Hand-over after the visit to the travel-trailer builder

Their owners wind the trailer's nose off the hitch ball by hand and complain. The builder wants an electric tongue jack: a powered leg on the A-frame that lifts the coupler and levels the parked trailer. We expect 30,000 a year.

- Lifts 15.6 kN (3,500 lb), the class their trailers need. It runs for a few minutes at a time, a few times a week.
- At least 400 mm of powered lift; 300 mm at full load in 2 minutes or less.
- When towing, the foot hangs no more than 265 mm below the mounting plate's top face. From there it must reach at least 520 mm further down.
- Nothing stands more than 670 mm above that face, or more than 140 mm ahead of the mounting hole's centre, because tailgates swing there.
- Mass 13 kg or less; one person fits it.
- 12 V trailer battery, with a 30 A fuse at most.
- Holds its load with the power off.
- With a flat battery, a 1/2 in socket crank with a 200 mm arm must raise the full load with 150 N or less.
- Holding the switch on at either end of travel must do no damage.
- The user must be able to hitch up in the dark, and to see at the jack whether the trailer is level.
- Lives outdoors: rain, road salt, sun.

Mounting is fixed. The plate has the usual hole for a 2-1/4 in (57 mm) jack tube and three 3/8 in bolts, 120 degrees apart on a 96 mm circle, one straight ahead. Holes wander by a few millimetres, mostly in and out. The jack drops in from above. The trailer frame is battery negative.

Cost aim: 80 dollars ex works.

We are a medium-sized trailer-hardware maker. We have presses, tube and wire working, machining, welding, moulding and paint, and regular suppliers of castings, forgings, powder-metal parts, heat treatment, plating, rubber, bearings and electrical goods.

The designer's answer:

The jack must lift 15.6 kN, and I size everything for that. There are three load cases: the rated load with the leg fully out, when the screw is a long column; the motor driving into an end stop; and a person on a crank.

**How the foot reaches the ground**

The foot must travel 520 mm. A leg powered all the way would fit if I shared its extra length above and below the plate, but the user would wait for every millimetre. I power 457 mm and let a pinned drop leg give 126.9 mm by hand, 583.9 mm in all. At 3 mm/s that saves about 42 s each time, and it keeps the screw shorter.

The length matters because the screw is in compression between nut and top bearing. At full extension 490 mm of it stands free. A Tr 20 x 4 thread has a 15.5 mm core, so with pinned ends it buckles at π² × 210,000 × 2,833 / 490² = 24.4 kN. A Tr 18 x 4 would buckle at 14.1 kN, below the rating. With a 520 mm stroke even the 20 mm screw would drop to 19.2 kN.

A ball screw would need less torque, but it runs back under load and needs a brake, and 80 dollars will not carry both. The trapezoidal thread's lead angle is 4.05 degrees. Greased friction of 0.10 to 0.12 corresponds to 5.9 to 7.1 degrees, so the thread holds by itself. Lifting takes 15,600 N × 9 mm × tan(4.05 + 7.1 degrees), about 28 N m.

**A motor that leaves room for the crank**

The crank belongs on top of the screw, so the motor cannot sit there. A motor lying forward on a worm drive loses twice. Its 120 mm can, in front of a wheel of about 35 mm radius, passes the 140 mm limit, and a self-locking worm would block the crank. I hang the motor upright in front of the tube and join it to the screw with spur gears, which can be driven backwards.

The bought motor gives 1 N m at 1,900 rpm. A single pair of 42 to 1 would need a wheel over 300 mm across, so I use two: 68 to 9 and 56 to 10, together 42.3 to 1. The screw then needs 28 / 42.3 = 0.66 N m at the motor, or about 0.75 with gear losses. Even at its 1 N m speed the leg moves 1,900 / 42.3 × 4 / 60 = 3.0 mm/s.

**Driving into the ends**

Limit switches would need wiring along the leg and would do nothing about overload. Instead, two steel plates grip the intermediate gear and slip at 7.2 N m, which after gear losses is about 38 N m at the screw. That torque could still jam a thread against a hard stop, with 13 to 14 kN. So disc springs take up each end: three nested pairs above the nut, good for 13 kN at three quarters of their travel, and four nested discs below it, good for 15.5 kN. Collars pinned to the screw back both stacks, so the stop force runs only between nut and screw.

**The leg**

The mounting hole fixes the outer tube at 57 mm. With a 2.5 mm wall its bore is 52 mm, and the 51 mm inner tube slides in it. The leg must not turn. Round tubes need a key, so the inner tube has a groove rolled into its strip before the seam is welded, and three cold-headed keys, plug-welded into slots in the outer tube, ride in it. At full stroke the tubes still overlap by 106 mm.

The ground's force goes up through foot, drop leg, lock pin and inner tube to a sintered nut holder, which stands on the tube's end and carries the bronze nut. From the screw's shoulder it passes through a hardened collar and a 51202 thrust bearing into a turned steel seat, welded to the top of the outer tube. That weld is in tension: 15,600 / (π × 55.5 × 1.5) = 60 MPa. The flange then pulls the trailer up by its three bolts. The gearbox carries torque only, and returns it through two side bolts.

A 9.5 mm lock pin would do in double shear, at 110 MPa. But its pressure on the 2.3 mm inner tube wall would be 15,600 / (2 × 9.5 × 2.3) = 357 MPa, about the yield of S355. The pin is therefore 16 mm thick, which brings this down to 212 MPa; the proof load must show whether the holes stretch.

**Making 30,000 a year**

The tubes, flange and foot are S355. The outer tube and flange are welded and then powder coated, with earth faces masked. The sliding tubes are zinc plated, because paint would scrape off. Flange, foot and washers are blanked, which needs holes and webs wider than the plate is thick. The screw's thread is rolled on 18 mm C45 bar, and only its ends are turned.

The two large gears are pressed and sintered, which suits the cost aim: spur teeth and bores come out of the die, provided that everything lies along the pull. Each pinion tooth is loaded 5.6 times as often as one of the main gear's, so the pinion shaft is hobbed from 16MnCr5 and case hardened. Housing and lid are die-cast aluminium; iron would weigh over two and a half times as much against a 13 kg limit. They need draft, 3.5 to 4 mm walls and stock on the machined seats.

Cover, tray and cap are moulded in ASA, which stands sunlight without paint, with walls of 2 to 2.5 mm. The tray includes a vented cup for the motor.

I buy the motor, bearing, bushes, springs, switches, breaker, level and fasteners, and two hooded LED lamps that shine down. One toggle reverses the motor and springs back to off. A 30 A slow fuse and a self-resetting 20 A breaker protect the supply; current returns through the tube and the trailer frame. The lamps have a 1 A fuse of their own beside the breaker, as a short could otherwise set their thin wires alight.

**Putting it together**

The nut, its holder and the lower stop go on the screw first. The nut is pinned into the inner tube, and the upper springs, collar and bearing follow. The welded outer tube slides over all this, and a cross pin through the screw's top closes it. The gearbox, motor and tray are built on the bench. This head drops over the tube, its fork straddling the cross pin, and two bolts hold it. The wired cover, the cap and the drop leg finish the job. With the cover off, the same two bolts let the head off for the yearly greasing.

**Check against the brief**

- 15.6 kN: to be proof-loaded, with an eye on the lock pin's holes. An overload is still open: at a thread friction of 0.10 the clutch slips only at 38 / (0.009 × tan(4.05 + 5.9 degrees)) = 24.1 kN, and the screw buckles at 24.4 kN. The clutch must be set lower or the screw made thicker before release. The flange needs its 8 mm. Taken as a strip, a 5 mm one would see 312 MPa with bolts on the 96 mm circle, and pass yield when they sit more than about 2 mm further out. At 8 mm it sees 122 MPa, or 168 with the bolts 6.2 mm further out, at the ends of their slots.
- Powered lift: met, 457 mm. 300 mm takes about 100 s: met.
- Towing position: met, 239 mm below the plate's top face. Further reach: met, 584 mm.
- Height above the plate: met, 608 mm to the top of the level. Reach ahead: met, 123 mm.
- Mass: estimated at 11.8 kg, to be weighed. Fitting by one person: to be tried.
- Supply: I estimate 19 to 21 A at rated load and 26 A with the clutch slipping, under the 30 A fuse; to be tested.
- Holding with power off: met by the lead angle; to be tested under vibration.
- Crank: to be tested. The screw alone takes 28 / 0.2 = 140 N, and the drag of gears and idle motor may use up the rest or more. If so, the gears must uncouple from the spindle for cranking, at some cost. Even then the 140 N rests on a thread friction of 0.12, which the test must confirm.
- End stops: missed when the switch is held on. The clutch and springs are sized for the stops, which is to be tested, but the breaker takes minutes to open. Meanwhile the clutch makes 7.2 N m × 26 rad/s, about 190 W, of heat, so an electronic cut-off must stop the motor once a sensor finds the main gear at rest for a second. I still have to work out the sensor, its place in the gearbox, and a power switch for 26 A with room under the cover. Until then the user must let go.
- Level: a bull's-eye on the cap, but not yet shown to read true to the trailer. The tilt that flange, cover and cap can add has to be worked out. Light: two 1 W lamps, to be tested at night.
- Weather and short duty: to be tested.
- Mounting: met for holes that wander in and out, with a 57 mm tube and three radial slots; sideways the 10.5 mm slots give a bolt only 0.5 mm each way. I must ask the builder how far the holes wander that way; if it is more, the slots must be wider. The drop leg with its foot goes in from below afterwards.
- Cost: not costed.

Some weak spots remain. The tubes have no seal, and the rating depends on grease: at a thread friction of 0.19 the clutch slips at rated load. If the weather test spoils the grease, the leg needs a wiper. Repeated full-load strokes in hot weather may open the breaker, whose rating must then go up. The last gear pair is sized for short duty only. The lamps' fuse lies under the cover, which must come off to change it. Fully stowed, the jack is 847 mm tall, which is a lot for its stroke.

**Before release**

The model that follows has neither the motor's cut-off nor the lower clutch setting or thicker screw, and can't be released without them. Whether the gears must uncouple for cranking hangs on the crank's test.

design.py (build123d, millimetres) builds the pieces and their assembly, and ends with product, the parts list, where each made piece names the folder of its shop programs. Its other words: bodies: what moves as one, the first standing still; joins: how the copies of a body hold; joints: a tree, each at 0 in the pose drawn; after: joints that move first; holds_by: the pair that keeps a setting, or hand, or load; lifted: off the floor for this move; stops: copies that meet at the end of a range; couples: gears, screws, belts and cables; cables: drawn only; order: each copy with the way it comes from, and how far; show: about six seconds of the product at work; stands: false if it is held, hung or bolted down; mounted: what a wall, door or bench holds; comes_out: pulls right out; flexes: a piece that bends as the hinge; part_of: the larger machine; carries: the load of its use; yearly: how many are made in a year; spec: the ratings, loads, sizes and flows of such a product. Part 1 of 2:

FILE: design.py
from math import acos, cos, degrees, pi, radians, sin, tan

from build123d import *


ADD, CUT = Mode.ADD, Mode.SUBTRACT
UP = (Align.CENTER, Align.CENTER, Align.MIN)

# Leg. Names that end in _Z are heights above the ground.
RATED_LOAD, STROKE = 15600, 457
FOOT_D, FOOT_T = 152, 5
DRAIN_D = 8
DROP_D, DROP_WALL, DROP_L = 42, 2.5, 215
PIN_Z, DROP_PITCH, DROP_HOLES, PIN_HOLE = 163, 42.3, 4, 16.5  # 5 in from the first hole to the last
INNER_D, INNER_WALL, INNER_Z, INNER_L = 51, 2.3, 138, 611
GROOVE_R, GROOVE_DEPTH = 2.8, 2.7  # rolled in at the full wall
GROOVE_AT = INNER_D / 2 - GROOVE_DEPTH + GROOVE_R
SEAM_ROOM = 1.2  # kept free inside the back wall for the seam and its weld bead, 1 mm high at most; bead left undrawn
DROP_Y = (GROOVE_DEPTH - SEAM_ROOM) / 2  # the drop leg runs between the groove's ridge and the seam's bead
OUTER_D, OUTER_WALL, OUTER_Z, OUTER_L = 57, 2.5, 186, 622  # fits the standard 2-1/4 in A-frame hole
KEYS, KEY_FIRST, KEY_PITCH, KEY_L, KEY_D = 3, 14, 18.5, 13, 5
FLANGE_D, FLANGE_T, FLANGE_Z, FLANGE_BORE = 140, 8, 366, OUTER_D + 0.4
SLOTS, SLOT_R, SLOT_L, SLOT_W = 3, 48, 22, 10.5  # standard A-frame coupler pattern, 3/8-16 UNC bolts
PIN_D, PIN_L, PIN_HEAD_D, PIN_HEAD_L, PIN_X = 16, 74, 20, 10, -27  # lock pin; its thickness spares the inner tube's wall
BAIL_WIRE, BAIL_EYE, BAIL_WRAP, BAIL_BEND, BAIL_REACH, BAIL_SPAN = 2, 9.75, 285, 4, 38, 66
BAIL_HOLE, HOOK_UP, HOOK_L = 2.6, 13.5, 7  # the bail's pivot in the pin's head

# Thrust ball bearing 51202
BEARING_BORE = 15  # bore of the shaft washer
BEARING_OD = 32  # outside diameter of the housing washer
BEARING_H = 12  # height
BEARING_HB = 17  # bore of the housing washer, clear of the shaft
BEARING_R = 0.6  # smallest corner radius of the washers
BEARING_BALL = 6.35  # ball diameter
BEARING_N = 10  # balls

# Screw, nut and bearing seat
# Thread, discs, bearing, groove and gears are packed with lithium EP grease, NLGI 2. To renew it each year,
# the head lifts off its two side bolts, the top cross pin is driven out, and the leg slides out downward.
SCREW_D, LEAD, SHANK_D = 20, 4, 18  # Tr 20 x 4 to ISO 2904, right hand, rolled on bar of its pitch diameter; drawn plain
TAIL_L, JOURNAL_L, END_D = 29, 42, BEARING_BORE - 0.02  # the screw's two ends
NUT_D, NUT_L, NUT_PIN_D, NUT_PIN_L, NUT_PIN_DOWN = 32, 38, 6, 12, 18
HOLDER_L, HOLDER_FLANGE, HOLDER_BORE, HOLDER_PLAY, NUT_PLAY = 42, 4, 21, 0.4, 0.15  # play: a side in the rolled tube; on the nut's diameter
HOLDER_FLAT = INNER_D / 2 - INNER_WALL - SEAM_ROOM - HOLDER_PLAY
CROSS_PIN_D, CROSS_PIN_L = 8, 30
BIG_DISC, BIG_SETS, BIG_NESTED = (40, 20.4, 2.25, 3.15), 3, 2  # DIN 2093 A: outside, bore, thickness, height; 13 kN at three quarters of their travel
SMALL_DISC, SMALL_NESTED = (31.5, 16.3, 1.75, 2.45), 4  # 15.5 kN at three quarters of their travel
BIG_STACK, SMALL_STACK = BIG_SETS * (BIG_DISC[3] + (BIG_NESTED - 1) * BIG_DISC[2]), SMALL_DISC[3] + (SMALL_NESTED - 1) * SMALL_DISC[2]
SPRING_SEAT, WASHER = (42, 20.5, 4), (32, 15.5, 2.5)  # outside, bore, thickness
COLLAR_D, COLLAR_H, COLLAR_BORE, COLLAR_SOCKET = 32, 16, 15.2, (SHANK_D + 0.2, 13)  # socket: diameter, depth
STOP_PIN_DOWN = WASHER[2] + SMALL_STACK + COLLAR_H / 2
END_FLOAT = 0.8  # of the screw, between its thrust bearing and the washer that it hangs on
SEAT_D, SEAT_H, SEAT_LIP, SEAT_BORE, BEVEL = OUTER_D - 2 * OUTER_WALL - 0.3, 25, 4, 17, 1.5  # lip and tube end are bevelled for the weld
POCKET_D, POCKET_H, MOUTH_D, MOUTH_H, BOLT_D, BOLT_UP = BEARING_OD + 0.02, 15, BEARING_OD + 1, 11, 8, 7
SEAT_TOP_Z = OUTER_Z + OUTER_L + SEAT_LIP
SEAT_Z = SEAT_TOP_Z - SEAT_H
BOLT_Z = SEAT_Z + BOLT_UP
COLLAR_Z = SEAT_Z + POCKET_H - BEARING_H - COLLAR_H
NUT_Z = COLLAR_Z - BIG_STACK - SPRING_SEAT[2] - NUT_L
NUT_PIN_Z = INNER_Z + INNER_L - NUT_PIN_DOWN
HOLDER_Z = INNER_Z + INNER_L + HOLDER_FLANGE - HOLDER_L
SCREW_Z = HOLDER_Z - STROKE  # lower end of the thread
DRIVE_PIN_Z = SEAT_TOP_Z + WASHER[2] + END_FLOAT + CROSS_PIN_D / 2
SPINDLE_Z = SEAT_TOP_Z + WASHER[2] + 1

# Gearbox: heights are from the housing's underside, and the train lies along its -y
GEARBOX_Z, TRAIN_ANGLE = 840, 8
MAIN_GEAR, PINION = (1.25, 56, -0.4, 1), (1.25, 10, 0.4, 0.8)  # module, teeth, profile shift, addendum
MID_GEAR, MOTOR_PINION = (0.8, 68, -0.5, 1), (0.8, 9, 0.5, 0.75)  # the pinions' tips are shortened to a land of half a module
PRESSURE_ANGLE, BACKLASH = 20, 0.08
MID_Y = -MAIN_GEAR[0] * (MAIN_GEAR[1] + PINION[1]) / 2
MOTOR_Y = MID_Y - MID_GEAR[0] * (MID_GEAR[1] + MOTOR_PINION[1]) / 2
TUB_R, TUB_L, TUB_H, TUB_WALL, FLOOR, STOCK = 41.5, 64, 40, 3.5, 4, 0.5
CAST_OUT, CAST_IN = 0.7, 2  # draft
COLUMN_D, COLUMN_R, LEG_D, TAP_DEPTH = 9, 42, 8, 12
LID_SCREWS = [(s * COLUMN_R * sin(pi / 4), y + w * COLUMN_R * cos(pi / 4)) for y, w in ((0, 1), (-TUB_L, -1)) for s in (1, -1)]
DOWELS, DOWEL_D, DOWEL_DEPTH = [(0, COLUMN_R), (0, -TUB_L - COLUMN_R)], 4, 8
TRAY_SCREWS = [(x, y) for x in (31, -31) for y in (18, -18)]
SOCKET_D, SOCKET_BORE, SOCKET_L, BOLT_SEAT, BOLT_SEAT_D = 65, OUTER_D + 0.3, 60, 32, 17
MAIN_BUSH, MAIN_SEAT = (20, 26, 15, 32, 3), 6  # bore, outside, length, flange, flange thickness
MID_BUSH, MID_SEAT = (10, 16, 8, 22, 3), 5
TOP_BUSH, MID_TOP_BUSH = (15, 21, 15), (8, 12, 8, 16, 2)
LID_T, PAD_D, PAD_H, DOME_D, DOME_H = 3.5, 10, 8, 31, 9
GUARD_D, GUARD_BORE, GUARD_H = 30, 22, 60  # keeps the wires off the spindle, and admits a crank's socket
BREAKER_Y, BREAKER_EARS, EARTH = 26, 19, (-25, -8)
LID_PADS = [(BREAKER_EARS, BREAKER_Y), (-BREAKER_EARS, BREAKER_Y), EARTH]
RUN, TIGHT = 0.04, 0.04  # play of a journal in its bush; a bush is sold oversize (r7) for an H7 bore
MAIN_W, MAIN_BORE, MAIN_HOLES, MAIN_HOLE_D, MAIN_HOLE_R = 16, (20.1, 16.1), 6, 12, 22  # bore: diameter, across flats
MID_W, MID_WEB, MID_SHAFT, MID_BORE = 9, 4, 10, 10.1
PLATE_D, PLATE_T, PLATE_BORE = 40, 3, (10.2, 8.5)
CLUTCH_DISC, CLUTCH_DISCS = (28, 10.2, 1.5, 1.7), 3  # each squeezed from its free height of 2.2
CLUTCH_PITCH, CLUTCH_THREAD_L = 1, 7  # M10 x 1
MAIN_AF, MID_AF = MAIN_BORE[1] - 0.15, PLATE_BORE[1] - 0.15
MAIN_AT = MAIN_SEAT + MAIN_BUSH[4]  # rests on the bush, and carries the spindle by its circlip
PINION_AT, PINION_W = MID_SEAT + MID_BUSH[4], 18
MID_AT = PINION_AT + PINION_W + PLATE_T
CLUTCH_AT = MID_AT + MID_WEB + PLATE_T
HUB_D, HUB_L, HUB_BORE, HUB_BORE_L, FORK_W, FORK_L = 30, 18, 15.6, 15, CROSS_PIN_D + 0.4, 10
CRANK_AF, CRANK_L, SPINDLE_L = 12.7, 18, 118  # takes a 1/2 in socket crank
CLIP_D, CLIP_T, CLIP_SLOT = 19, 1.2, 1.3  # DIN 471, 20 x 1.2
MOTOR_D, MOTOR_L, MOTOR_NOSE_D, MOTOR_NOSE_L, MOTOR_SCREWS, MOTOR_SHAFT = 63, 120, 22, 18, 22.5, 12
TRAIN = Location((0, 0, GEARBOX_Z), (0, 0, TRAIN_ANGLE))
MOTOR_AT = tuple((TRAIN * Pos(0, MOTOR_Y)).position)[:2]
PINION_TURN = (TRAIN_ANGLE * MAIN_GEAR[1] + 180) / PINION[1]  # meshes with the main gear, which stands square to the leg

# Head
WALL, DRAFT = 2.5, 0.75
COVER_W, COVER_FRONT, COVER_BACK, COVER_Z, COVER_H, BROW_R, EDGE_R = 126, -123, 51, 775, 173, 75, 12
RECESS_W, RECESS_FLOOR, RECESS_Y, RECESS_LEAN, RECESS_R, LIP_R = 64, 117, -63, 4, 5, 7
SWITCH_X, SWITCH_UP, SWITCH_HOLE, THROW, PIVOT = 13.5, 25, 12.4, 13, 7.8  # M12 x 1 toggle bushes
LAMP_Y, LAMP_UP, LAMP_D, LAMP_DOME, LAMP_THREAD, LAMP_BARREL = -9, 99, 42, 19, 20, 7
LAMP_RIM, LAMP_WINDOW = 3, 6
COVER_SCREWS = [(-65, 26), (29, 11)]  # y, height above the cover's edge. Screws and lamp repeat on the far side
CRANK_HOLE, UPSTAND = 38, 4
CAP_D, CAP_H, CAP_WALL, CAP_RIBS, RIB_D = 68, 13, 2, 20, 6
FINGERS, FINGER_W, FINGER_T, BARB = 4, 10, 1.6, 0.7
LEVEL_D, LEVEL_T, VIAL_D, VIAL_H = 48, 3, 30, 10
TRAY_RIM, TRAY_GAP, BOX_FRONT, BOX_DEPTH, BOX_R = 6, 0.3, -34, 28, 5
CUP_D, CUP_DEPTH, CUP_R = 86, 119, 7
VENTS, VENT_L, VENT_W, VENT_X = 8, 14, 3, 48
POST_D, POST_BORE, EAR_X, EAR_L, EAR_W, EAR_PILOT = 12, 8, 59.3, 9.6, 10, 2.8
LEAD_AT, LEAD_D, GRIP_D, GRIP_FLATS, GRIP_PANEL, FUSE_Z, FUSE_L = (-27, 35), 5, 10, 9, 2, 580, 50  # 10 AWG lead behind the tube
LAMP_FUSE_D, LAMP_FUSE_L = 10, 34
TRAY_POSTS = [tuple((TRAIN * Pos(p)).position)[:2] for p in TRAY_SCREWS]
TRAY_INSET = WALL + TRAY_GAP + TRAY_RIM * tan(radians(DRAFT))
POST_TOP = GEARBOX_Z - SOCKET_L - COVER_Z


def rod(d, start, end, mode=ADD, draft=0):
    """A round feature along z, d across at start, that narrows toward end by its draft."""
    length = abs(end - start)
    with Locations(Location((0, 0, start), (0 if end > start else 180, 0, 0))):
        if draft:
            Cone(d / 2, d / 2 - length * tan(radians(draft)), length, align=UP, mode=mode)
        else:
            Cylinder(d / 2, length, align=UP, mode=mode)


def cross_hole(d, z, start=-50, end=50, turn=0, y=0):
    """A hole along x, turned about z."""
    with Locations(Rot(0, 0, turn) * Pos(0, y, z) * Rot(0, 90, 0)):
        rod(d, start, end, CUT)


def turned(section):
    """A solid of revolution about z from its (radius, z) corners."""
    with BuildPart() as body:
        with BuildSketch(Plane.XZ):
            Polygon(*section, align=None)
        revolve(axis=Axis.Z)
    return body.part


def ring(outside, bore, height):
    with BuildPart() as body:
        rod(outside, 0, height)
        rod(bore, 0, height, CUT)
    return body.part


def flatted(d, across):
    """A round with two flats."""
    with BuildSketch() as outline:
        Circle(d / 2)
        Rectangle(across, d, mode=Mode.INTERSECT)
    return outline.sketch


def gear_outline(module, teeth, shift, addendum):
    """Involute spur teeth with round roots; one tooth points along -y."""
    angle, pitch = radians(PRESSURE_ANGLE), module * teeth / 2
    base, tip, root = pitch * cos(angle), pitch + module * (addendum + shift), pitch - module * (1.25 - shift)
    foot = max(base, root + 0.3 * module)
    radii = [foot + (tip - foot) * k / 4 for k in range(5)]
    thick = (pi / 2 + 2 * shift * tan(angle) - BACKLASH / module) / teeth + tan(angle) - angle
    flank = [(r, degrees(thick - tan(acos(base / r)) + acos(base / r))) for r in radii]
    at = lambda r, a: Vector(0, -r).rotate(Axis.Z, a)
    with BuildLine() as tooth:
        rise = Spline([at(r, -half) for r, half in flank])
        fall = Spline([at(r, half) for r, half in flank])
        ThreePointArc(rise @ 1, at(tip, 0), fall @ 1)
        ThreePointArc(fall @ 0, at(root, 180 / teeth), at(foot, 360 / teeth - flank[0][1]))
    return Face(Wire([edge.rotate(Axis.Z, 360 * k / teeth) for k in range(teeth) for edge in tooth.edges()]))


# ---- Leg

def make_foot():
    return ring(FOOT_D, DRAIN_D, FOOT_T)


DROP_HOLES_AT = [PIN_Z - FOOT_T - k * DROP_PITCH for k in range(DROP_HOLES)]


def make_drop_leg():
    with BuildPart() as leg:
        add(ring(DROP_D, DROP_D - 2 * DROP_WALL, DROP_L))
        for z in DROP_HOLES_AT:
            cross_hole(PIN_HOLE, z)
    return leg.part


def leg_section(inset):
    """The inner tube's outline with its groove, inset from the outer face."""
    with BuildSketch() as section:
        Circle(INNER_D / 2 - inset)
        with Locations((0, -GROOVE_AT)):
            Circle(GROOVE_R + inset, mode=CUT)
        fillet(section.vertices().sort_by(Axis.Y)[:2], 2 * INNER_WALL - inset)
    return section.sketch


def make_inner_tube():
    with BuildPart() as tube:
        with BuildSketch():
            add(leg_section(0))
            add(leg_section(INNER_WALL), mode=CUT)
        extrude(amount=INNER_L)
        cross_hole(PIN_HOLE, PIN_Z - INNER_Z, y=DROP_Y)
        cross_hole(NUT_PIN_D, NUT_PIN_Z - INNER_Z)
    return tube.part


KEYS_AT = [KEY_FIRST + k * KEY_PITCH for k in range(KEYS)]


def make_outer_tube():
    with BuildPart() as tube:
        add(ring(OUTER_D, OUTER_D - 2 * OUTER_WALL, OUTER_L))
        chamfer(tube.faces().sort_by(Axis.Z)[-1].outer_wire().edges(), BEVEL)
        cross_hole(BOLT_D + 1, BOLT_Z - OUTER_Z, turn=TRAIN_ANGLE)
        with BuildSketch(Plane.XZ):
            with Locations([(0, z) for z in KEYS_AT]):
                SlotOverall(KEY_L, KEY_D, rotation=90)
        extrude(amount=OUTER_D, mode=CUT)
    return tube.part


def make_guide_key():
    """Rides in the inner tube's groove, so that the leg cannot turn."""
    with BuildPart() as key:
        with BuildSketch(Plane.XZ):
            SlotOverall(KEY_L, KEY_D, rotation=90)
            split(bisect_by=Plane.YZ)
        revolve(axis=Axis.Z)
    return key.part


def make_flange():
    with BuildPart() as flange:
        with BuildSketch():
            Circle(FLANGE_D / 2)
            Circle(FLANGE_BORE / 2, mode=CUT)
            with PolarLocations(SLOT_R, SLOTS, -90):
                SlotOverall(SLOT_L, SLOT_W, mode=CUT)
        extrude(amount=FLANGE_T)
    return flange.part


def make_lock_pin():
    """The head lies below z = 0; the bail pivots in its cross hole."""
    with BuildPart() as pin:
        rod(PIN_D, 0, PIN_L)
        chamfer(pin.edges().sort_by(Axis.Z)[-1], 1.5)
        rod(PIN_HEAD_D, 0, -PIN_HEAD_L)
        fillet(pin.edges().sort_by(Axis.Z)[0], 2)
        cross_hole(BAIL_HOLE, -PIN_HEAD_L / 2)
    return pin.part


def make_bail(hook=((0, HOOK_L, -HOOK_UP), (0, 0, -HOOK_UP))):
    """A hook along z through the pin's head, a square bow behind the tube, and an eye over the pin's tip."""
    eye = lambda a: (BAIL_SPAN, -BAIL_EYE * sin(radians(a)), BAIL_EYE * cos(radians(a)))
    with BuildPart() as bail:
        with BuildLine() as path:
            FilletPolyline(*hook, (0, 0, HOOK_UP), (0, BAIL_REACH, BAIL_EYE), (BAIL_SPAN, BAIL_REACH, BAIL_EYE), eye(0), radius=BAIL_BEND)
            loop = ThreePointArc(eye(0), eye(180), eye(BAIL_WRAP))
        with BuildSketch(Plane(loop @ 1, z_dir=loop % 1)):
            Circle(BAIL_WIRE / 2)
        sweep(path=path.line)
    return bail.part


# ---- Screw, nut and bearing seat

THREAD_L, SHOULDER = COLLAR_Z - 1 - SCREW_Z, COLLAR_Z + COLLAR_SOCKET[1] - SCREW_Z
SCREW_PINS = [-STOP_PIN_DOWN, SHOULDER - COLLAR_SOCKET[1] / 2, DRIVE_PIN_Z - SCREW_Z]


def make_lead_screw():
    """z = 0 at the thread's lower end. The thread runs up to the collar, and centres the discs all the way; the shoulder carries the load."""
    with BuildPart() as screw:
        rod(END_D, -TAIL_L, SHOULDER + JOURNAL_L)
        chamfer(screw.edges().filter_by(GeomType.CIRCLE), 1)
        rod(SHANK_D, 0, SHOULDER)
        rod(SCREW_D, 0, THREAD_L)
        chamfer(screw.edges().filter_by(GeomType.CIRCLE).group_by(SortBy.RADIUS)[-1].sort_by(Axis.Z)[0], 2)
        for z in SCREW_PINS:
            cross_hole(CROSS_PIN_D, z)
    return screw.part


NUT_PIN_FLOOR = INNER_D / 2 - NUT_PIN_L - 0.7


def make_nut():
    with BuildPart() as nut:
        rod(NUT_D, 0, NUT_L)
        chamfer(nut.edges().sort_by(Axis.Z)[0], 1)
        rod(SCREW_D, 0, NUT_L, CUT)  # Tr 20 x 4
        for turn in (0, 180):
            cross_hole(NUT_PIN_D, NUT_PIN_Z - NUT_Z, start=NUT_PIN_FLOOR, turn=turn)
    return nut.part


def holder_blank():
    """Its flange bears on the inner tube's end, and its flat clears the seam's bead. The groove runs through, so the leg passes the keys."""
    with BuildPart() as holder:
        extrude(leg_section(INNER_WALL + HOLDER_PLAY), HOLDER_L)
        split(bisect_by=Plane.XZ.offset(-HOLDER_FLAT))
        extrude(Pos(0, 0, HOLDER_L - HOLDER_FLANGE) * leg_section(0.3), HOLDER_FLANGE)
        rod(HOLDER_BORE, 0, HOLDER_L, CUT)
    return holder.part


def make_nut_holder():
    """The nut bears on the floor of a pocket that is bored after sintering."""
    with BuildPart() as holder:
        add(holder_blank())
        rod(NUT_D + NUT_PLAY, NUT_Z - HOLDER_Z, HOLDER_L, CUT)
        cross_hole(NUT_PIN_D, NUT_PIN_Z - HOLDER_Z)
    return holder.part


def make_collar():
    """Sits on the screw's shoulder under the bearing. Its pin returns the upper disc springs' force to the screw."""
    with BuildPart() as collar:
        add(ring(COLLAR_D, COLLAR_BORE, COLLAR_H))
        rod(COLLAR_SOCKET[0], 0, COLLAR_SOCKET[1], CUT)
        cross_hole(CROSS_PIN_D, COLLAR_SOCKET[1] / 2)
    return collar.part


def make_stop_collar():
    """Pinned on the screw's tail; it backs the lower disc springs, and its chamfer leads it into the drop leg."""
    with BuildPart() as collar:
        add(ring(COLLAR_D, COLLAR_BORE, COLLAR_H))
        chamfer(collar.edges().filter_by(GeomType.CIRCLE).group_by(SortBy.RADIUS)[-1].sort_by(Axis.Z)[0], 2)
        cross_hole(CROSS_PIN_D, COLLAR_H / 2)
    return collar.part


def make_spring_seat():
    return ring(*SPRING_SEAT)


def make_thrust_washer():
    return ring(*WASHER)


def make_bearing_seat():
    """Its lip lies on the tube's faced end, which squares the bearing, and carries the gearbox."""
    with BuildPart() as seat:
        rod(OUTER_D, SEAT_H - SEAT_LIP, SEAT_H)
        chamfer(seat.edges().sort_by(Axis.Z)[0], BEVEL)
        rod(SEAT_D, 0, SEAT_H)
        chamfer(seat.edges().sort_by(Axis.Z)[0], 1)
        rod(SEAT_BORE, 0, SEAT_H, CUT)
        add(turned([(0, 0), (MOUTH_D / 2, 0), (MOUTH_D / 2, MOUTH_H - 1), (POCKET_D / 2, MOUTH_H), (POCKET_D / 2, POCKET_H), (0, POCKET_H)]), mode=CUT)
        cross_hole(BOLT_D, BOLT_UP)  # M8 for the side bolts
    return seat.part


# ---- Gear train

SPINDLE_GEAR = GEARBOX_Z + MAIN_AT - SPINDLE_Z
SPINDLE_CLIP = SPINDLE_GEAR + MAIN_W + 0.1
SPINDLE_STEP = SPINDLE_CLIP + CLIP_SLOT + 2.6

def make_spindle():
    """Its fork drops over the screw's top pin and passes only torque, so the screw floats by itself and the head lifts off."""
    with BuildPart() as spindle:
        rod(HUB_D, 0, HUB_L)
        rod(MAIN_BUSH[0] - RUN, HUB_L, SPINDLE_GEAR)
        with BuildSketch(Plane.XY.offset(SPINDLE_GEAR)):
            add(flatted(MAIN_BUSH[0] - RUN, MAIN_AF))
        extrude(amount=SPINDLE_STEP - SPINDLE_GEAR)
        rod(TOP_BUSH[0] - RUN, SPINDLE_STEP, SPINDLE_L - CRANK_L)
        with BuildSketch(Plane.XY.offset(SPINDLE_L)):
            RegularPolygon(CRANK_AF / 2, 6, major_radius=False)
        extrude(amount=-CRANK_L)
        with Locations((0, 0, SPINDLE_CLIP)):
            add(ring(HUB_D, CLIP_D, CLIP_SLOT), mode=CUT)
        rod(HUB_BORE, 0, HUB_BORE_L, CUT)
        with BuildSketch(Plane.YZ):
            SlotOverall(2 * FORK_L, FORK_W, rotation=90)
        extrude(amount=HUB_D, both=True, mode=CUT)
    return spindle.part

def make_main_gear():
    with BuildPart() as gear:
        with BuildSketch():
            add(gear_outline(*MAIN_GEAR))
            add(flatted(*MAIN_BORE), mode=CUT)
            with PolarLocations(MAIN_HOLE_R, MAIN_HOLES):
                Circle(MAIN_HOLE_D / 2, mode=CUT)
        extrude(amount=MAIN_W)
    return gear.part


def make_intermediate_gear():
    """Its web is gripped between the clutch plates, and slips there at an end stop or under overload."""
    with BuildPart() as gear:
        extrude(gear_outline(*MID_GEAR), MID_W, dir=(0, 0, 1))
        rod(PLATE_D + 2, MID_WEB, MID_W, CUT, draft=-5)
        fillet(gear.edges().filter_by(GeomType.CIRCLE).sort_by_distance((0, 0, MID_WEB))[0], 0.6)
        rod(MID_BORE, 0, MID_WEB, CUT)
    return gear.part


def make_clutch_plate():
    with BuildPart() as plate:
        with BuildSketch():
            Circle(PLATE_D / 2)
            add(flatted(*PLATE_BORE), mode=CUT)
        extrude(amount=PLATE_T)
    return plate.part


SEAT_END = TUB_H + DOME_H - MID_TOP_BUSH[4] - 0.5 - PINION_AT
PINION_FOOT, PINION_TOP = 0.5 - MID_BUSH[2], SEAT_END + MID_TOP_BUSH[2]


def make_pinion_shaft():
    """z = 0 under the teeth, which rest on the lower bush. The flats drive the clutch plates, and their top is threaded for the nut."""
    with BuildPart() as shaft:
        rod(MID_BUSH[0] - RUN, PINION_FOOT, 0)
        extrude(gear_outline(*PINION), PINION_W, dir=(0, 0, 1))
        with BuildSketch(Plane.XY.offset(PINION_W)):
            add(flatted(MID_SHAFT, MID_AF))
        extrude(amount=SEAT_END - PINION_W)
        rod(MID_TOP_BUSH[0] - RUN, SEAT_END, PINION_TOP)
        chamfer([shaft.edges().sort_by(Axis.Z)[k] for k in (0, -1)], 0.5)
    return shaft.part


# ---- Gear housing and lid

def tub(start, end, draft):
    """The gearbox's outline with its six columns, narrowing from the joint face."""
    with BuildPart() as body:
        with BuildSketch(Plane((0, -TUB_L / 2, start), (1, 0, 0), (0, 0, end - start))):
            SlotCenterToCenter(TUB_L, 2 * TUB_R, rotation=90)
        extrude(amount=abs(end - start), taper=draft)
        with Locations(LID_SCREWS + DOWELS):
            rod(COLUMN_D, start, end, draft=draft)
    return body.part


MAIN_BOSS_END = MAIN_SEAT + MAIN_BUSH[4] - MAIN_BUSH[2]
MOTOR_HOLES = [(MOTOR_SCREWS, MOTOR_Y), (-MOTOR_SCREWS, MOTOR_Y)]


def housing_casting():
    """As cast, with stock on the rim, the bush seats and the socket."""
    with BuildPart() as casting:
        add(tub(TUB_H + STOCK, 0, CAST_OUT))
        with BuildSketch(Plane((0, -TUB_L / 2, TUB_H + STOCK), (1, 0, 0), (0, 0, -1))):
            SlotCenterToCenter(TUB_L, 2 * (TUB_R - TUB_WALL), rotation=90)
        extrude(amount=TUB_H + STOCK - FLOOR, taper=CAST_IN, mode=CUT)
        fillet(casting.edges().filter_by_position(Axis.Z, FLOOR - 0.1, FLOOR + 0.1), 1.5)
        with BuildSketch(Plane.XY.offset(-SOCKET_L)):  # the socket, with ribs for the tray's screws
            Circle(SOCKET_D / 2)
            for x, y in TRAY_SCREWS:
                SlotCenterPoint((0.9 * x, 0.9 * y), (x, y), LEG_D)
        extrude(amount=SOCKET_L, taper=-CAST_OUT)
        rod(SOCKET_BORE - 2 * STOCK, -SOCKET_L, 0, CUT, draft=1.25)
        rod(MAIN_BUSH[3] + 1, 0, MAIN_BOSS_END, draft=5)
        for bush, y, seat, low in ((MAIN_BUSH, 0, MAIN_SEAT, MAIN_BOSS_END), (MID_BUSH, MID_Y, MID_SEAT, 0)):
            with Locations((0, y)):
                rod(bush[3] + 1, FLOOR, seat + STOCK, draft=5)
                rod(bush[1] - STOCK, seat + STOCK, low, CUT, draft=CAST_IN)
        fillet([e for e in casting.edges().filter_by(GeomType.CIRCLE) if e.is_closed and round(e.center().Z, 1) in (0, FLOOR) and e.radius > MAIN_BUSH[1] / 2], 1)
        with Locations((0, MOTOR_Y)):
            rod(MOTOR_NOSE_D - STOCK, FLOOR, 0, CUT, draft=CAST_IN)
        for side in (90, -90):  # seats and holes for the side bolts
            with Locations(Location((0, 0, BOLT_Z - GEARBOX_Z), (0, side, 0))):
                rod(BOLT_SEAT_D, BOLT_SEAT, TUB_R, CUT, draft=-5)
                rod(BOLT_D + 1, OUTER_D / 2 - 2, BOLT_SEAT, CUT, draft=-4)
    return casting.part


def make_gear_housing():
    with BuildPart() as housing:
        add(housing_casting())
        split(bisect_by=Plane.XY.offset(TUB_H), keep=Keep.BOTTOM)
        rod(SOCKET_BORE, -SOCKET_L, SEAT_TOP_Z - GEARBOX_Z, CUT)
        for bush, y, seat in ((MAIN_BUSH, 0, MAIN_SEAT), (MID_BUSH, MID_Y, MID_SEAT)):
            with Locations((0, y)):
                rod(bush[3] + 2, seat, seat + STOCK, CUT)
                rod(bush[1], MAIN_BOSS_END - 1, seat, CUT)
        with Locations((0, MOTOR_Y)):
            rod(MOTOR_NOSE_D, 0, FLOOR, CUT)
        with Locations(MOTOR_HOLES):
            rod(5.5, 0, FLOOR, CUT)
        with Locations(LID_SCREWS):
            rod(4, TUB_H, TUB_H - TAP_DEPTH, CUT)  # M4
        with Locations(TRAY_SCREWS):
            rod(4, -SOCKET_L, TAP_DEPTH - SOCKET_L, CUT)  # M4
        with Locations(DOWELS):
            rod(DOWEL_D, TUB_H, TUB_H - DOWEL_DEPTH - 1, CUT)
    return housing.part


LID_BORES, LID_H = [(TOP_BUSH[1], 0), (MID_TOP_BUSH[1], MID_Y)], TOP_BUSH[2]


def lid_casting():
    """As cast, with stock on the joint face and in the bush seats."""
    with BuildPart() as casting:
        add(tub(-STOCK, LID_T, 3))
        with Locations(LID_PADS):
            rod(PAD_D, LID_T, PAD_H, draft=3)
        with Locations((0, MID_Y)):  # a dome over the clutch's nut
            rod(DOME_D + 2 * LID_T, LID_T, DOME_H + LID_T, draft=3)
            rod(MID_TOP_BUSH[1] + 8, LID_T, LID_H, draft=3)
        rod(GUARD_D, LID_T, GUARD_H, draft=CAST_OUT)
        rod(GUARD_BORE, LID_H, GUARD_H, CUT, draft=-1.5)
        for d, y in LID_BORES:
            with Locations((0, y)):
                rod(d - STOCK, -STOCK, LID_H, CUT, draft=CAST_IN)
        with Locations((0, MID_Y)):
            rod(DOME_D, -STOCK, DOME_H - STOCK, CUT, draft=4)
        fillet([e for e in casting.edges().filter_by(GeomType.CIRCLE)
                if e.is_closed and round(e.center().Z, 1) in (LID_T, DOME_H + LID_T) or e.radius > DOME_D / 3 and round(e.center().Z, 1) == DOME_H - STOCK], 1)
    return casting.part


def make_gear_lid():
    with BuildPart() as lid:
        add(lid_casting())
        split(bisect_by=Plane.XY, keep=Keep.TOP)
        for d, y in LID_BORES:
            with Locations((0, y)):
                rod(d, 0, LID_H, CUT)
        with Locations((0, MID_Y)):
            rod(MID_TOP_BUSH[3] + 2, 0, DOME_H, CUT)
        for d, places in ((4.5, LID_SCREWS), (DOWEL_D + 0.05, DOWELS), (4, LID_PADS)):  # the pads are tapped M4
            with Locations(places):
                rod(d, 0, PAD_H, CUT)
    return lid.part


# ---- Mouldings. The cover and the tray have z = 0 at the cover's lower edge.

def side_wall(side, y, z, lean=DRAFT):
    """The outer face of the cover's side, z pointing out."""
    return Location((side * (COVER_W / 2 - z * tan(radians(DRAFT))), y, z), (0, side * (90 - lean), 0))


def switch_seat(side):
    """The back of the recess wall, z pointing out and x up."""
    return Location((side * SWITCH_X, RECESS_Y, RECESS_FLOOR), (90 - RECESS_LEAN, 0, 0)) * Location((0, SWITCH_UP, -WALL), (0, 0, 90))


def switch_hole(side):
    """The middle of the recess wall, z pointing forward."""
    return Location((switch_seat(side) * Pos(0, 0, WALL / 2)).position, (90, 0, 0))


def cover_form(inset):
    """The cover as a solid, inset from its outer face."""
    with BuildPart() as form:
        with BuildSketch():
            with Locations((0, (COVER_FRONT + COVER_BACK) / 2)):
                Rectangle(COVER_W - 2 * inset, COVER_BACK - COVER_FRONT - 2 * inset)
        extrude(amount=COVER_H - inset, taper=DRAFT)
        fillet(form.edges().group_by(Axis.Z)[-1].sort_by(Axis.Y)[0], BROW_R - inset)
        rims = [e for e in form.edges() if e.center().Z > 1 and (abs(e.center().X) > EDGE_R or e.center().Y > 0)]
        block = fillet(rims, EDGE_R - inset)
        with BuildPart(mode=CUT) as recess:
            with BuildSketch(Plane.XY.offset(RECESS_FLOOR - inset)):
                with Locations((0, RECESS_Y + inset * (1 - sin(radians(RECESS_LEAN))))):
                    Rectangle(RECESS_W + 2 * inset, 2 * BROW_R, align=(Align.CENTER, Align.MAX))
            extrude(amount=2 * BROW_R, taper=-RECESS_LEAN)
            fillet([e for e in recess.edges() if e.center().Y > COVER_FRONT - EDGE_R and e.center().Z < COVER_H + BROW_R / 2], RECESS_R + inset)
        fillet(new_edges(block, recess.part, combined=form.part), LIP_R - inset)
    return form.part


SIDE_HOLES = [(LAMP_THREAD + 0.4, LAMP_Y, LAMP_UP), *((4, y, z) for y, z in COVER_SCREWS)]


def make_cover():
    with BuildPart() as cover:
        add(cover_form(0))
        add(cover_form(WALL), mode=CUT)
        rod(CRANK_HOLE + 2 * WALL, COVER_H, COVER_H + UPSTAND, draft=3)  # keeps rain out of the crank hole
        rod(CRANK_HOLE, COVER_H - WALL, COVER_H + UPSTAND, CUT, draft=-1)
        for side in (1, -1):
            with Locations(switch_hole(side)):
                rod(SWITCH_HOLE, -WALL, WALL, CUT)
            for d, y, z in SIDE_HOLES:
                with Locations(side_wall(side, y, z, 0)):
                    rod(d, -WALL - 1, 1, CUT)
    return cover.part


def tray_form(inset):
    """The tray as a solid, inset from its outer face: a shallow pan, a box round the tube and the motor's cup."""
    gap = TRAY_INSET + inset
    with BuildPart() as form:
        with BuildSketch(Plane.XY.offset(TRAY_RIM)):
            with Locations((0, (COVER_FRONT + COVER_BACK) / 2)):
                RectangleRounded(COVER_W - 2 * gap, COVER_BACK - COVER_FRONT - 2 * gap, EDGE_R - gap)
        extrude(amount=inset - TRAY_RIM - BOX_DEPTH, taper=DRAFT)
        with BuildSketch(Plane.YZ):
            low = inset - BOX_DEPTH
            Polygon((COVER_FRONT, 1 + inset), (BOX_FRONT + inset, 1 + inset), (BOX_FRONT + inset + 0.5, low), (COVER_FRONT, low), align=None)
        extrude(amount=COVER_W, both=True, mode=CUT)
        front = [e for e in form.edges() if abs(e.center().Y - BOX_FRONT - inset) < 1 and abs(e.center().X) > EDGE_R]
        fillet(front, BOX_R - inset)
        with Locations(MOTOR_AT):  # keeps the cup's wall whole where it enters the box
            rod(CUP_D - 2 * (WALL - inset) - 0.5, -BOX_DEPTH, 1 + inset, CUT, draft=DRAFT)
        with BuildPart() as cup:
            with Locations(MOTOR_AT):
                rod(CUP_D - 2 * inset, TRAY_RIM - 1, inset - CUP_DEPTH, draft=1)
            fillet(cup.edges().sort_by(Axis.Z)[0], CUP_R - inset)
    return form.part


EARS = [(side, y, z, 1 if y < BOX_FRONT else -BOX_DEPTH) for side in (1, -1) for y, z in COVER_SCREWS]


def tray_posts(post_d, below, ear_inset, ear_up):
    """The posts under the gearbox and the ears for the cover's screws, or the hollows in them."""
    with BuildPart() as posts:
        with Locations(TRAY_POSTS):
            rod(post_d, POST_TOP - below, -BOX_DEPTH, draft=-DRAFT)
        for side, y, z, floor in EARS:
            length = EAR_L - 2.8 * ear_inset
            with BuildSketch(Plane((side * (EAR_X - ear_inset - length / 2), y, floor))):
                Rectangle(length, EAR_W - 2 * ear_inset)
            extrude(amount=z + ear_up - floor, taper=DRAFT)
        with Locations(MOTOR_AT):  # no ear overhangs the cup
            rod(CUP_D - 2 * WALL, 0, BOX_DEPTH + EAR_W, CUT, draft=-DRAFT)
    return posts.part


def make_tray():
    with BuildPart() as tray:
        add(tray_form(0))
        fillet([e for e in tray.edges().filter_by(GeomType.HYPERBOLA) if abs(e.center().Y - BOX_FRONT) < 1], 1.5)  # where the cup meets the box
        add(tray_form(WALL), mode=CUT)
        add(tray_posts(POST_D, 0, 0, EAR_W / 2))
        for side, y, z, _ in EARS:  # each ear is faced with a tab that lies against the cover
            with BuildSketch(Plane((side * (COVER_W / 2 - TRAY_INSET + TRAY_GAP - 0.05 - WALL / 2), y, TRAY_RIM))):
                Rectangle(WALL, EAR_W)
            extrude(amount=z + EAR_W / 2 - TRAY_RIM, taper=DRAFT)
            with Locations(side_wall(side, y, z, 0)):
                rod(EAR_PILOT, 0, -2 * EAR_L, CUT)
        add(tray_posts(POST_BORE, WALL, 2, -4), mode=CUT)
        with Locations(TRAY_POSTS):
            rod(4.5, POST_TOP - WALL, POST_TOP, CUT)
        rod(OUTER_D + 0.8, -BOX_DEPTH, WALL - BOX_DEPTH, CUT)
        with BuildSketch(Plane.XY.offset(-CUP_DEPTH)):  # cooling air comes in here, and water drains
            with Locations(MOTOR_AT), PolarLocations(CUP_D / 4, VENTS):
                SlotOverall(VENT_L, VENT_W)
        with BuildSketch(Plane.XY.offset(-BOX_DEPTH)):  # the air leaves beside the tube
            with GridLocations(2 * VENT_X, 2.5 * VENT_W, 2, VENTS // 2):
                SlotOverall(VENT_L, VENT_W)
        extrude(amount=WALL, mode=CUT)
        with Locations((*LEAD_AT, -BOX_DEPTH)):
            rod(GRIP_D + 5, GRIP_PANEL, WALL, CUT)
            add(extrude(flatted(GRIP_D, GRIP_FLATS), WALL, mode=Mode.PRIVATE), mode=CUT)
    return tray.part


FINGER_R, FINGER_END, WINDOW_R = CRANK_HOLE / 2 - 0.15, -8, LEVEL_D / 2 - 1.5


def finger_sectors(section):
    with BuildPart() as sector:
        with BuildSketch(Plane.XY.offset(CAP_H)):
            Rectangle(CAP_D, FINGER_W, align=(Align.MIN, Align.CENTER))
        extrude(amount=FINGER_END - CAP_H, taper=1)
        add(turned(section), mode=Mode.INTERSECT)
    return [place * sector.part for place in PolarLocations(0, FINGERS)]


def make_cap():
    """z = 0 on the cover. Four fingers snap under the crank hole; the level hides the windows over their barbs."""
    roof = CAP_H - CAP_WALL
    with BuildPart() as cap:
        rod(CAP_D, 0, CAP_H, draft=2)
        fillet(cap.edges().sort_by(Axis.Z)[-1], 1.5 * CAP_WALL)
        with PolarLocations(CAP_D / 2 - RIB_D / 6, CAP_RIBS):
            rod(RIB_D, 0, CAP_H - 0.75 * RIB_D, draft=2)
            with Locations((0, 0, CAP_H - 0.75 * RIB_D)):
                Sphere(RIB_D / 2 - (CAP_H - 0.75 * RIB_D) * tan(radians(2)))
        rod(CAP_D - 2 * CAP_WALL, 0, roof, CUT, draft=2)
        add(finger_sectors([(FINGER_R - 0.3, roof), (WINDOW_R, roof), (WINDOW_R, CAP_H), (FINGER_R - 0.3, CAP_H)]), mode=CUT)
        add(finger_sectors([(FINGER_R - FINGER_T - 0.3, roof), (FINGER_R - FINGER_T, FINGER_END), (FINGER_R - 0.5, FINGER_END),
                            (FINGER_R + BARB, -WALL - 0.9), (FINGER_R, -WALL + 0.1), (FINGER_R - 0.3, roof)]))
    return cap.part


# ---- Bought parts

def make_motor():
    with BuildPart() as motor:
        rod(MOTOR_D, 0, -MOTOR_L)
        fillet(motor.edges().filter_by(GeomType.CIRCLE), 2)
        rod(MOTOR_NOSE_D - 0.05, 0, MOTOR_NOSE_L)
        rod(MOTOR_SHAFT + 0.05, 0, MOTOR_NOSE_L, CUT)
        with Locations((MOTOR_SCREWS, 0), (-MOTOR_SCREWS, 0)):
            rod(5, 0, -10, CUT)
        with Locations([(-MOTOR_SCREWS, y, -MOTOR_L) for y in (6, -6)]):  # terminals
            Box(0.8, 6.3, 16)
    return motor.part


def make_motor_shaft():
    with BuildPart() as shaft:
        rod(MOTOR_SHAFT, 0.1, MID_AT - 1)
        extrude(Pos(0, 0, MID_AT - 1) * gear_outline(*MOTOR_PINION), MID_W + 2, dir=(0, 0, 1))
    return shaft.part


def make_bush(bore, outside, length, flange, thick):
    """z = 0 under the flange."""
    with BuildPart() as bush:
        rod(outside + TIGHT, thick, thick - length)
        rod(flange, 0, thick)
        rod(bore, thick, thick - length, CUT)
    return bush.part


def bearing_helper(bore, outside):
    with BuildPart() as washer:
        Cylinder(outside / 2, (BEARING_H - 0.55 * BEARING_BALL) / 2, align=(Align.CENTER, Align.CENTER, Align.MIN))
        Cylinder(bore / 2, BEARING_H, mode=Mode.SUBTRACT)
        fillet(washer.edges().filter_by(GeomType.CIRCLE).group_by(Axis.Z)[0], BEARING_R)
        with Locations((0, 0, BEARING_H / 2 + 0.02 * BEARING_BALL - 0.02)):
            Torus((BEARING_BORE + BEARING_OD) / 4, 0.52 * BEARING_BALL, mode=Mode.SUBTRACT)  # the groove that the balls run in
    return washer.part


def make_bearing_housing_washer():
    return bearing_helper(BEARING_HB, BEARING_OD)


def make_bearing_balls():
    with BuildPart() as balls:
        Cylinder((BEARING_BORE + BEARING_OD) / 4 + 0.58 * BEARING_BALL, 0.35 * BEARING_BALL)  # the cage
        Cylinder((BEARING_BORE + BEARING_OD) / 4 - 0.58 * BEARING_BALL, BEARING_H, mode=Mode.SUBTRACT)
        with PolarLocations((BEARING_BORE + BEARING_OD) / 4, BEARING_N):
            Sphere(BEARING_BALL / 2)
    return Pos(0, 0, BEARING_H / 2) * balls.part


def make_bearing_shaft_washer():
    return Location((0, 0, BEARING_H), (180, 0, 0)) * bearing_helper(BEARING_BORE, BEARING_OD - 0.2)


def make_disc_spring(outside, bore, thick, height):
    return turned([(outside / 2, 0), (outside / 2, thick), (bore / 2, height), (bore / 2, height - thick)])


def make_spring_pin(d, length):
    with BuildPart() as pin:
        rod(d, 0, -length)
        chamfer(pin.edges().filter_by(GeomType.CIRCLE), 0.6)
        rod(0.6 * d, 0, -length, CUT)
        with Locations((d / 2, 0, -length)):
            Box(d, 0.7, length, align=UP, mode=CUT)
    return pin.part


def make_circlip():
    with BuildPart() as clip:
        with BuildSketch():
            with Locations((0, 0.5)):
                Circle(CLIP_D / 2 + 2.1)
            with Locations((3.8, -11.3), (-3.8, -11.3)):
                Circle(2.1)
                Circle(1, mode=CUT)
            Circle(CLIP_D / 2, mode=CUT)
            Rectangle(3.6, CLIP_D, align=(Align.CENTER, Align.MAX), mode=CUT)
        extrude(amount=CLIP_T)
    return clip.part


def make_cap_screw(d, length, head, key):
    with BuildPart() as screw:
        rod(d, 0, -length)
        rod(head, 0, d)
        chamfer([screw.edges().sort_by(Axis.Z)[k] for k in (0, -1)], d / 10)
        with BuildSketch(Plane.XY.offset(d)):
            RegularPolygon(key / 2, 6, major_radius=False)
        extrude(amount=-0.55 * d, mode=CUT)
    return screw.part


def make_cover_screw():
    with BuildPart() as screw:
        add(turned([(0, -12), (0.35, -12), (1.75, -9.2), (1.75, 0), (3.3, 0), (3.3, 2.9), (0, 2.9)]))
        fillet(screw.edges().sort_by(Axis.Z)[-1], 1.3)
        with Locations((0, 0, 2.9)), PolarLocations(0, 2, 0, 180):
            Box(3.6, 0.8, 3.4, mode=CUT)
    return screw.part


def make_dowel():
    with BuildPart() as dowel:
        rod(DOWEL_D, 0, DOWEL_DEPTH + 4)
        chamfer(dowel.edges().filter_by(GeomType.CIRCLE), 0.4)
    return dowel.part


TAB_PITCH, POLE, CASE_H, BUSH_D, BUSH_L, LEVER_L = 9.5, 5.25, 20, 12, 12, 18.7

def make_switch(tabs):
    """z = 0 behind the panel; the lever swings along x."""
    with BuildPart() as switch:
        with Locations((0, 0, -CASE_H)):
            Box(29, 19, CASE_H, align=UP)
            with Locations(tabs):
                Box(0.8, 6.3, 16)
        rod(BUSH_D, 0, BUSH_L)
        rod(8.75, 3, BUSH_L, CUT)
    return switch.part


def make_lever(grow=0):
    """z = 0 at the pivot."""
    with BuildPart() as lever:
        Sphere(4.3)
        Cone(2 + grow, 3 + grow, LEVER_L, align=UP)
        with Locations((0, 0, LEVER_L)):
            Sphere(3 + grow)
    return lever.part


def make_boot(tilt):
    """Its foot holds an M12 x 1 nut and clamps the switch to the wall."""
    lever_place = Location((0, 0, PIVOT), (0, tilt, 0))
    with BuildPart() as boot:
        add(turned([(0, WALL), (11, WALL), (11, 7), (9.5, 7), (9.5, 11), (7.5, 11), (7.5, 15), (0, 15)]))
        fillet([e for e in boot.edges().filter_by(GeomType.CIRCLE) if (round(e.radius, 1), round(e.center().Z)) in ((11, 7), (9.5, 11), (7.5, 15))], 1.2)
        add(lever_place * make_lever(1.6))
        rod(BUSH_D, 0, BUSH_L + 0.5, CUT)
        add(lever_place * make_lever(0.05), mode=CUT)
    return boot.part

def lamp_dome(inset):
    """A shell on the lamp's rim."""
    with BuildPart() as dome:
        with BuildSketch(Plane.XZ):
            with Locations((0, LAMP_RIM)):
                for more, mode in ((inset, ADD), (inset + 1, CUT)):
                    Ellipse(LAMP_D / 2 - 2 - more, LAMP_DOME - LAMP_RIM - more, mode=mode)
                Rectangle(LAMP_D, LAMP_D, align=Align.MIN, mode=Mode.INTERSECT)
        revolve(axis=Axis.Z)
    return dome.part


def make_lamp():
    """z = 0 on the cover. The chrome hood is open toward +x, the ground; two insulated leads are potted in the barrel."""
    with BuildPart() as lamp:
        rod(LAMP_D, 0, LAMP_RIM)
        fillet(lamp.edges().sort_by(Axis.Z)[-1], 1.5)
        rod(LAMP_THREAD, 0, -LAMP_BARREL)
        add(lamp_dome(0))
        with Locations((LAMP_WINDOW, 0, LAMP_RIM)):
            Box(LAMP_D, LAMP_D, LAMP_DOME, align=(Align.MIN, Align.CENTER, Align.MIN), mode=CUT)
    return lamp.part


def make_lens():
    return lamp_dome(1.05)


def make_thin_nut(d, across, height):
    with BuildPart() as nut:
        with BuildSketch():
            RegularPolygon(across / 2, 6, major_radius=False)
            Circle(d / 2, mode=CUT)
        extrude(amount=height)
    return nut.part


def make_level_base():
    with BuildPart() as base:
        rod(LEVEL_D, 0, LEVEL_T)
        chamfer(base.edges().sort_by(Axis.Z)[-1], 1)
    return base.part


def make_vial():
    with BuildPart() as vial:
        rod(VIAL_D, 0, VIAL_H)
        fillet(vial.edges().sort_by(Axis.Z)[-1], 2)
        with Locations((0, 0, VIAL_H - 0.3)):  # the ring that the bubble is read by
            add(ring(11, 10, 0.3), mode=CUT)
    return vial.part


def make_breaker():
    with BuildPart() as breaker:
        with BuildSketch():
            SlotCenterToCenter(2 * BREAKER_EARS, PAD_D)
            with Locations((BREAKER_EARS, 0), (-BREAKER_EARS, 0)):
                Circle(2.25, mode=CUT)
        extrude(amount=1.5)
        Box(28, 18, 16, align=UP)
        with Locations((7, 0, 16), (-7, 0, 16)):  # terminals
            Box(0.8, 6.3, 16)
    return breaker.part


def make_ring_terminal(hole, outside):
    """The wire leaves along +x, 22 from the hole."""
    with BuildPart() as terminal:
        with BuildSketch():
            Circle(outside / 2)
            Rectangle(10, 4.8, align=(Align.MIN, Align.CENTER))
            Circle(hole / 2, mode=CUT)
        extrude(amount=1)
        with Locations(Location((0, 0, 2.8), (0, 90, 0))):
            rod(6.7, 8.5, 22)
            rod(LEAD_D, 12, 22, CUT)
    return terminal.part


def make_fuse_holder(d=14, length=FUSE_L):
    with BuildPart() as holder:
        rod(d, 0, length)
        fillet(holder.edges().filter_by(GeomType.CIRCLE), 3)
        rod(d + 2, 0.55 * length, 0.8 * length)  # twist cap
    return holder.part


def make_cord_grip():
    """z = 0 under the tray."""
    with BuildPart() as grip:
        bore, neck = LEAD_D / 2, GRIP_D / 2 - 0.1
        add(turned([(bore, -5.6), (6.5, -5.6), (6.5, 0), (neck, 0), (neck, GRIP_PANEL + 0.1), (neck + 0.6, GRIP_PANEL + 0.1), (neck - 0.8, 8.4), (bore, 8.4)]))
        with Locations([(s * (GRIP_FLATS / 2 + 2.4), 0) for s in (1, -1)]):
            Box(5, 2 * GRIP_D, GRIP_D, align=UP, mode=CUT)
    return grip.part


# ---- Places

ALONG_X, FLIP = Rot(0, 90, 0), Rot(180, 0, 0)
HEAD, LID = Pos(0, 0, COVER_Z), TRAIN * Pos(0, 0, TUB_H)
CAP, THRUST = HEAD * Pos(0, 0, COVER_H), Pos(0, 0, SEAT_Z + POCKET_H) * FLIP
MOTOR, LAYSHAFT = TRAIN * Pos(0, MOTOR_Y), TRAIN * Pos(0, MID_Y)
MOTOR_SWITCH, LIGHT_SWITCH = HEAD * switch_seat(-1), HEAD * switch_seat(1)
LAMPS = [HEAD * side_wall(side, LAMP_Y, LAMP_UP) * Rot(0, 0, 90 - 90 * side) for side in (1, -1)]
BREAKER, EARTH_TAG = LID * Pos(0, BREAKER_Y, PAD_H), LID * Location((*EARTH, PAD_H), (0, 0, -90))
LAMP_FUSE = LID * Location((29, BREAKER_Y, 40), (90, 0, 0))  # hangs in the lamps' feed, beside the breaker
BOLTS = [TRAIN * Location((0, 0, BOLT_Z - GEARBOX_Z), (0, side, 0)) * Pos(0, 0, BOLT_SEAT) for side in (90, -90)]
FUSE, BATTERY_TAG = Pos(*LEAD_AT, FUSE_Z), Location((LEAD_AT[0] + 2.8, LEAD_AT[1], FUSE_Z - 90), (0, -90, 0))
LOCK = Location((PIN_X, DROP_Y, PIN_Z), (-degrees(BAIL_EYE / BAIL_REACH), 0, 0))
BAIL = LOCK * Pos(-PIN_HEAD_L / 2, 0)
CLUTCH = LAYSHAFT * Rot(0, 0, PINION_TURN)


def stack(z, disc, sets, nested=1):
    """Places for disc springs, upward from z: those of a set lie in each other, and the sets face each other in pairs."""
    _, _, thick, height = disc
    pitch = height + (nested - 1) * thick
    return [Pos(0, 0, z + k * pitch + j * thick) * (Pos(0, 0, height) * FLIP if k % 2 else Pos()) for k in range(sets) for j in range(nested)]


if __name__ == "__main__":
    big_disc, small_disc, washer = make_disc_spring(*BIG_DISC), make_disc_spring(*SMALL_DISC), make_thrust_washer()
    cross_pin, m4_screw, short_screw = make_spring_pin(CROSS_PIN_D, CROSS_PIN_L), make_cap_screw(4, 12, 7, 3), make_cap_screw(4, 8, 7, 3)
    key = make_guide_key()
    assembly = Compound(children=[
        Pos(0, 0, OUTER_Z) * make_outer_tube(),  # Outer tube
        *[Pos(0, -GROOVE_AT, OUTER_Z + z) * key for z in KEYS_AT],  # Guide key
        Pos(0, 0, FLANGE_Z) * make_flange(),  # Flange
        Location((0, 0, SEAT_Z), (0, 0, TRAIN_ANGLE)) * make_bearing_seat(),  # Bearing seat
        Pos(0, 0, INNER_Z) * make_inner_tube(),  # Inner tube
        Pos(0, DROP_Y, FOOT_T) * make_drop_leg(),  # Drop leg
        Pos(0, DROP_Y) * make_foot(),  # Foot
        LOCK * ALONG_X * make_lock_pin(),  # Lock pin
        BAIL * make_bail(),  # Bail
        Pos(0, 0, SCREW_Z) * make_lead_screw(),  # Lead screw
        Pos(0, 0, NUT_Z) * make_nut(),  # Nut
        Pos(0, 0, HOLDER_Z) * make_nut_holder(),  # Nut holder
        *[Location((0, 0, NUT_PIN_Z), (0, side, 0)) * Pos(0, 0, INNER_D / 2 - 0.3) * make_spring_pin(NUT_PIN_D, NUT_PIN_L) for side in (90, -90)],  # Nut pin
        Pos(0, 0, NUT_Z + NUT_L) * make_spring_seat(),  # Spring seat
        *[place * big_disc for place in stack(COLLAR_Z - BIG_STACK, BIG_DISC, BIG_SETS, BIG_NESTED)],  # Upper disc spring
        Pos(0, 0, SCREW_Z - STOP_PIN_DOWN - COLLAR_H / 2) * make_stop_collar(),  # Stop collar
        *[Pos(0, 0, SCREW_Z) * FLIP * place * small_disc for place in stack(WASHER[2], SMALL_DISC, 1, SMALL_NESTED)],  # Lower disc spring
        *[Pos(0, 0, z) * washer for z in (SCREW_Z - WASHER[2], SEAT_TOP_Z)],  # Thrust washer
        *[Pos(CROSS_PIN_L / 2, 0, SCREW_Z + z) * ALONG_X * cross_pin for z in SCREW_PINS],  # Cross pin
        Pos(0, 0, COLLAR_Z) * make_collar(),  # Collar
        THRUST * make_bearing_shaft_washer(),  # Bearing shaft washer
        THRUST * make_bearing_balls(),  # Bearing balls
        THRUST * make_bearing_housing_washer(),  # Bearing housing washer
        Pos(0, 0, SPINDLE_Z) * make_spindle(),  # Spindle
        Pos(0, 0, GEARBOX_Z + MAIN_AT) * make_main_gear(),  # Main gear
        Pos(0, 0, SPINDLE_Z + SPINDLE_CLIP) * Rot(0, 0, 180) * make_circlip(),  # Circlip
        CLUTCH * Pos(0, 0, PINION_AT) * make_pinion_shaft(),  # Pinion shaft
        CLUTCH * Pos(0, 0, MID_AT) * make_intermediate_gear(),  # Intermediate gear
        *[CLUTCH * Pos(0, 0, z - PLATE_T) * make_clutch_plate() for z in (MID_AT, CLUTCH_AT)],  # Clutch plate
        *[CLUTCH * place * make_disc_spring(*CLUTCH_DISC) for place in stack(CLUTCH_AT, CLUTCH_DISC, CLUTCH_DISCS)],  # Clutch disc spring
        CLUTCH * Pos(0, 0, CLUTCH_AT + CLUTCH_DISCS * CLUTCH_DISC[3]) * make_thin_nut(MID_SHAFT, 16, 5),  # Clutch nut
        TRAIN * make_gear_housing(),  # Gear housing
        LID * make_gear_lid(),  # Gear lid
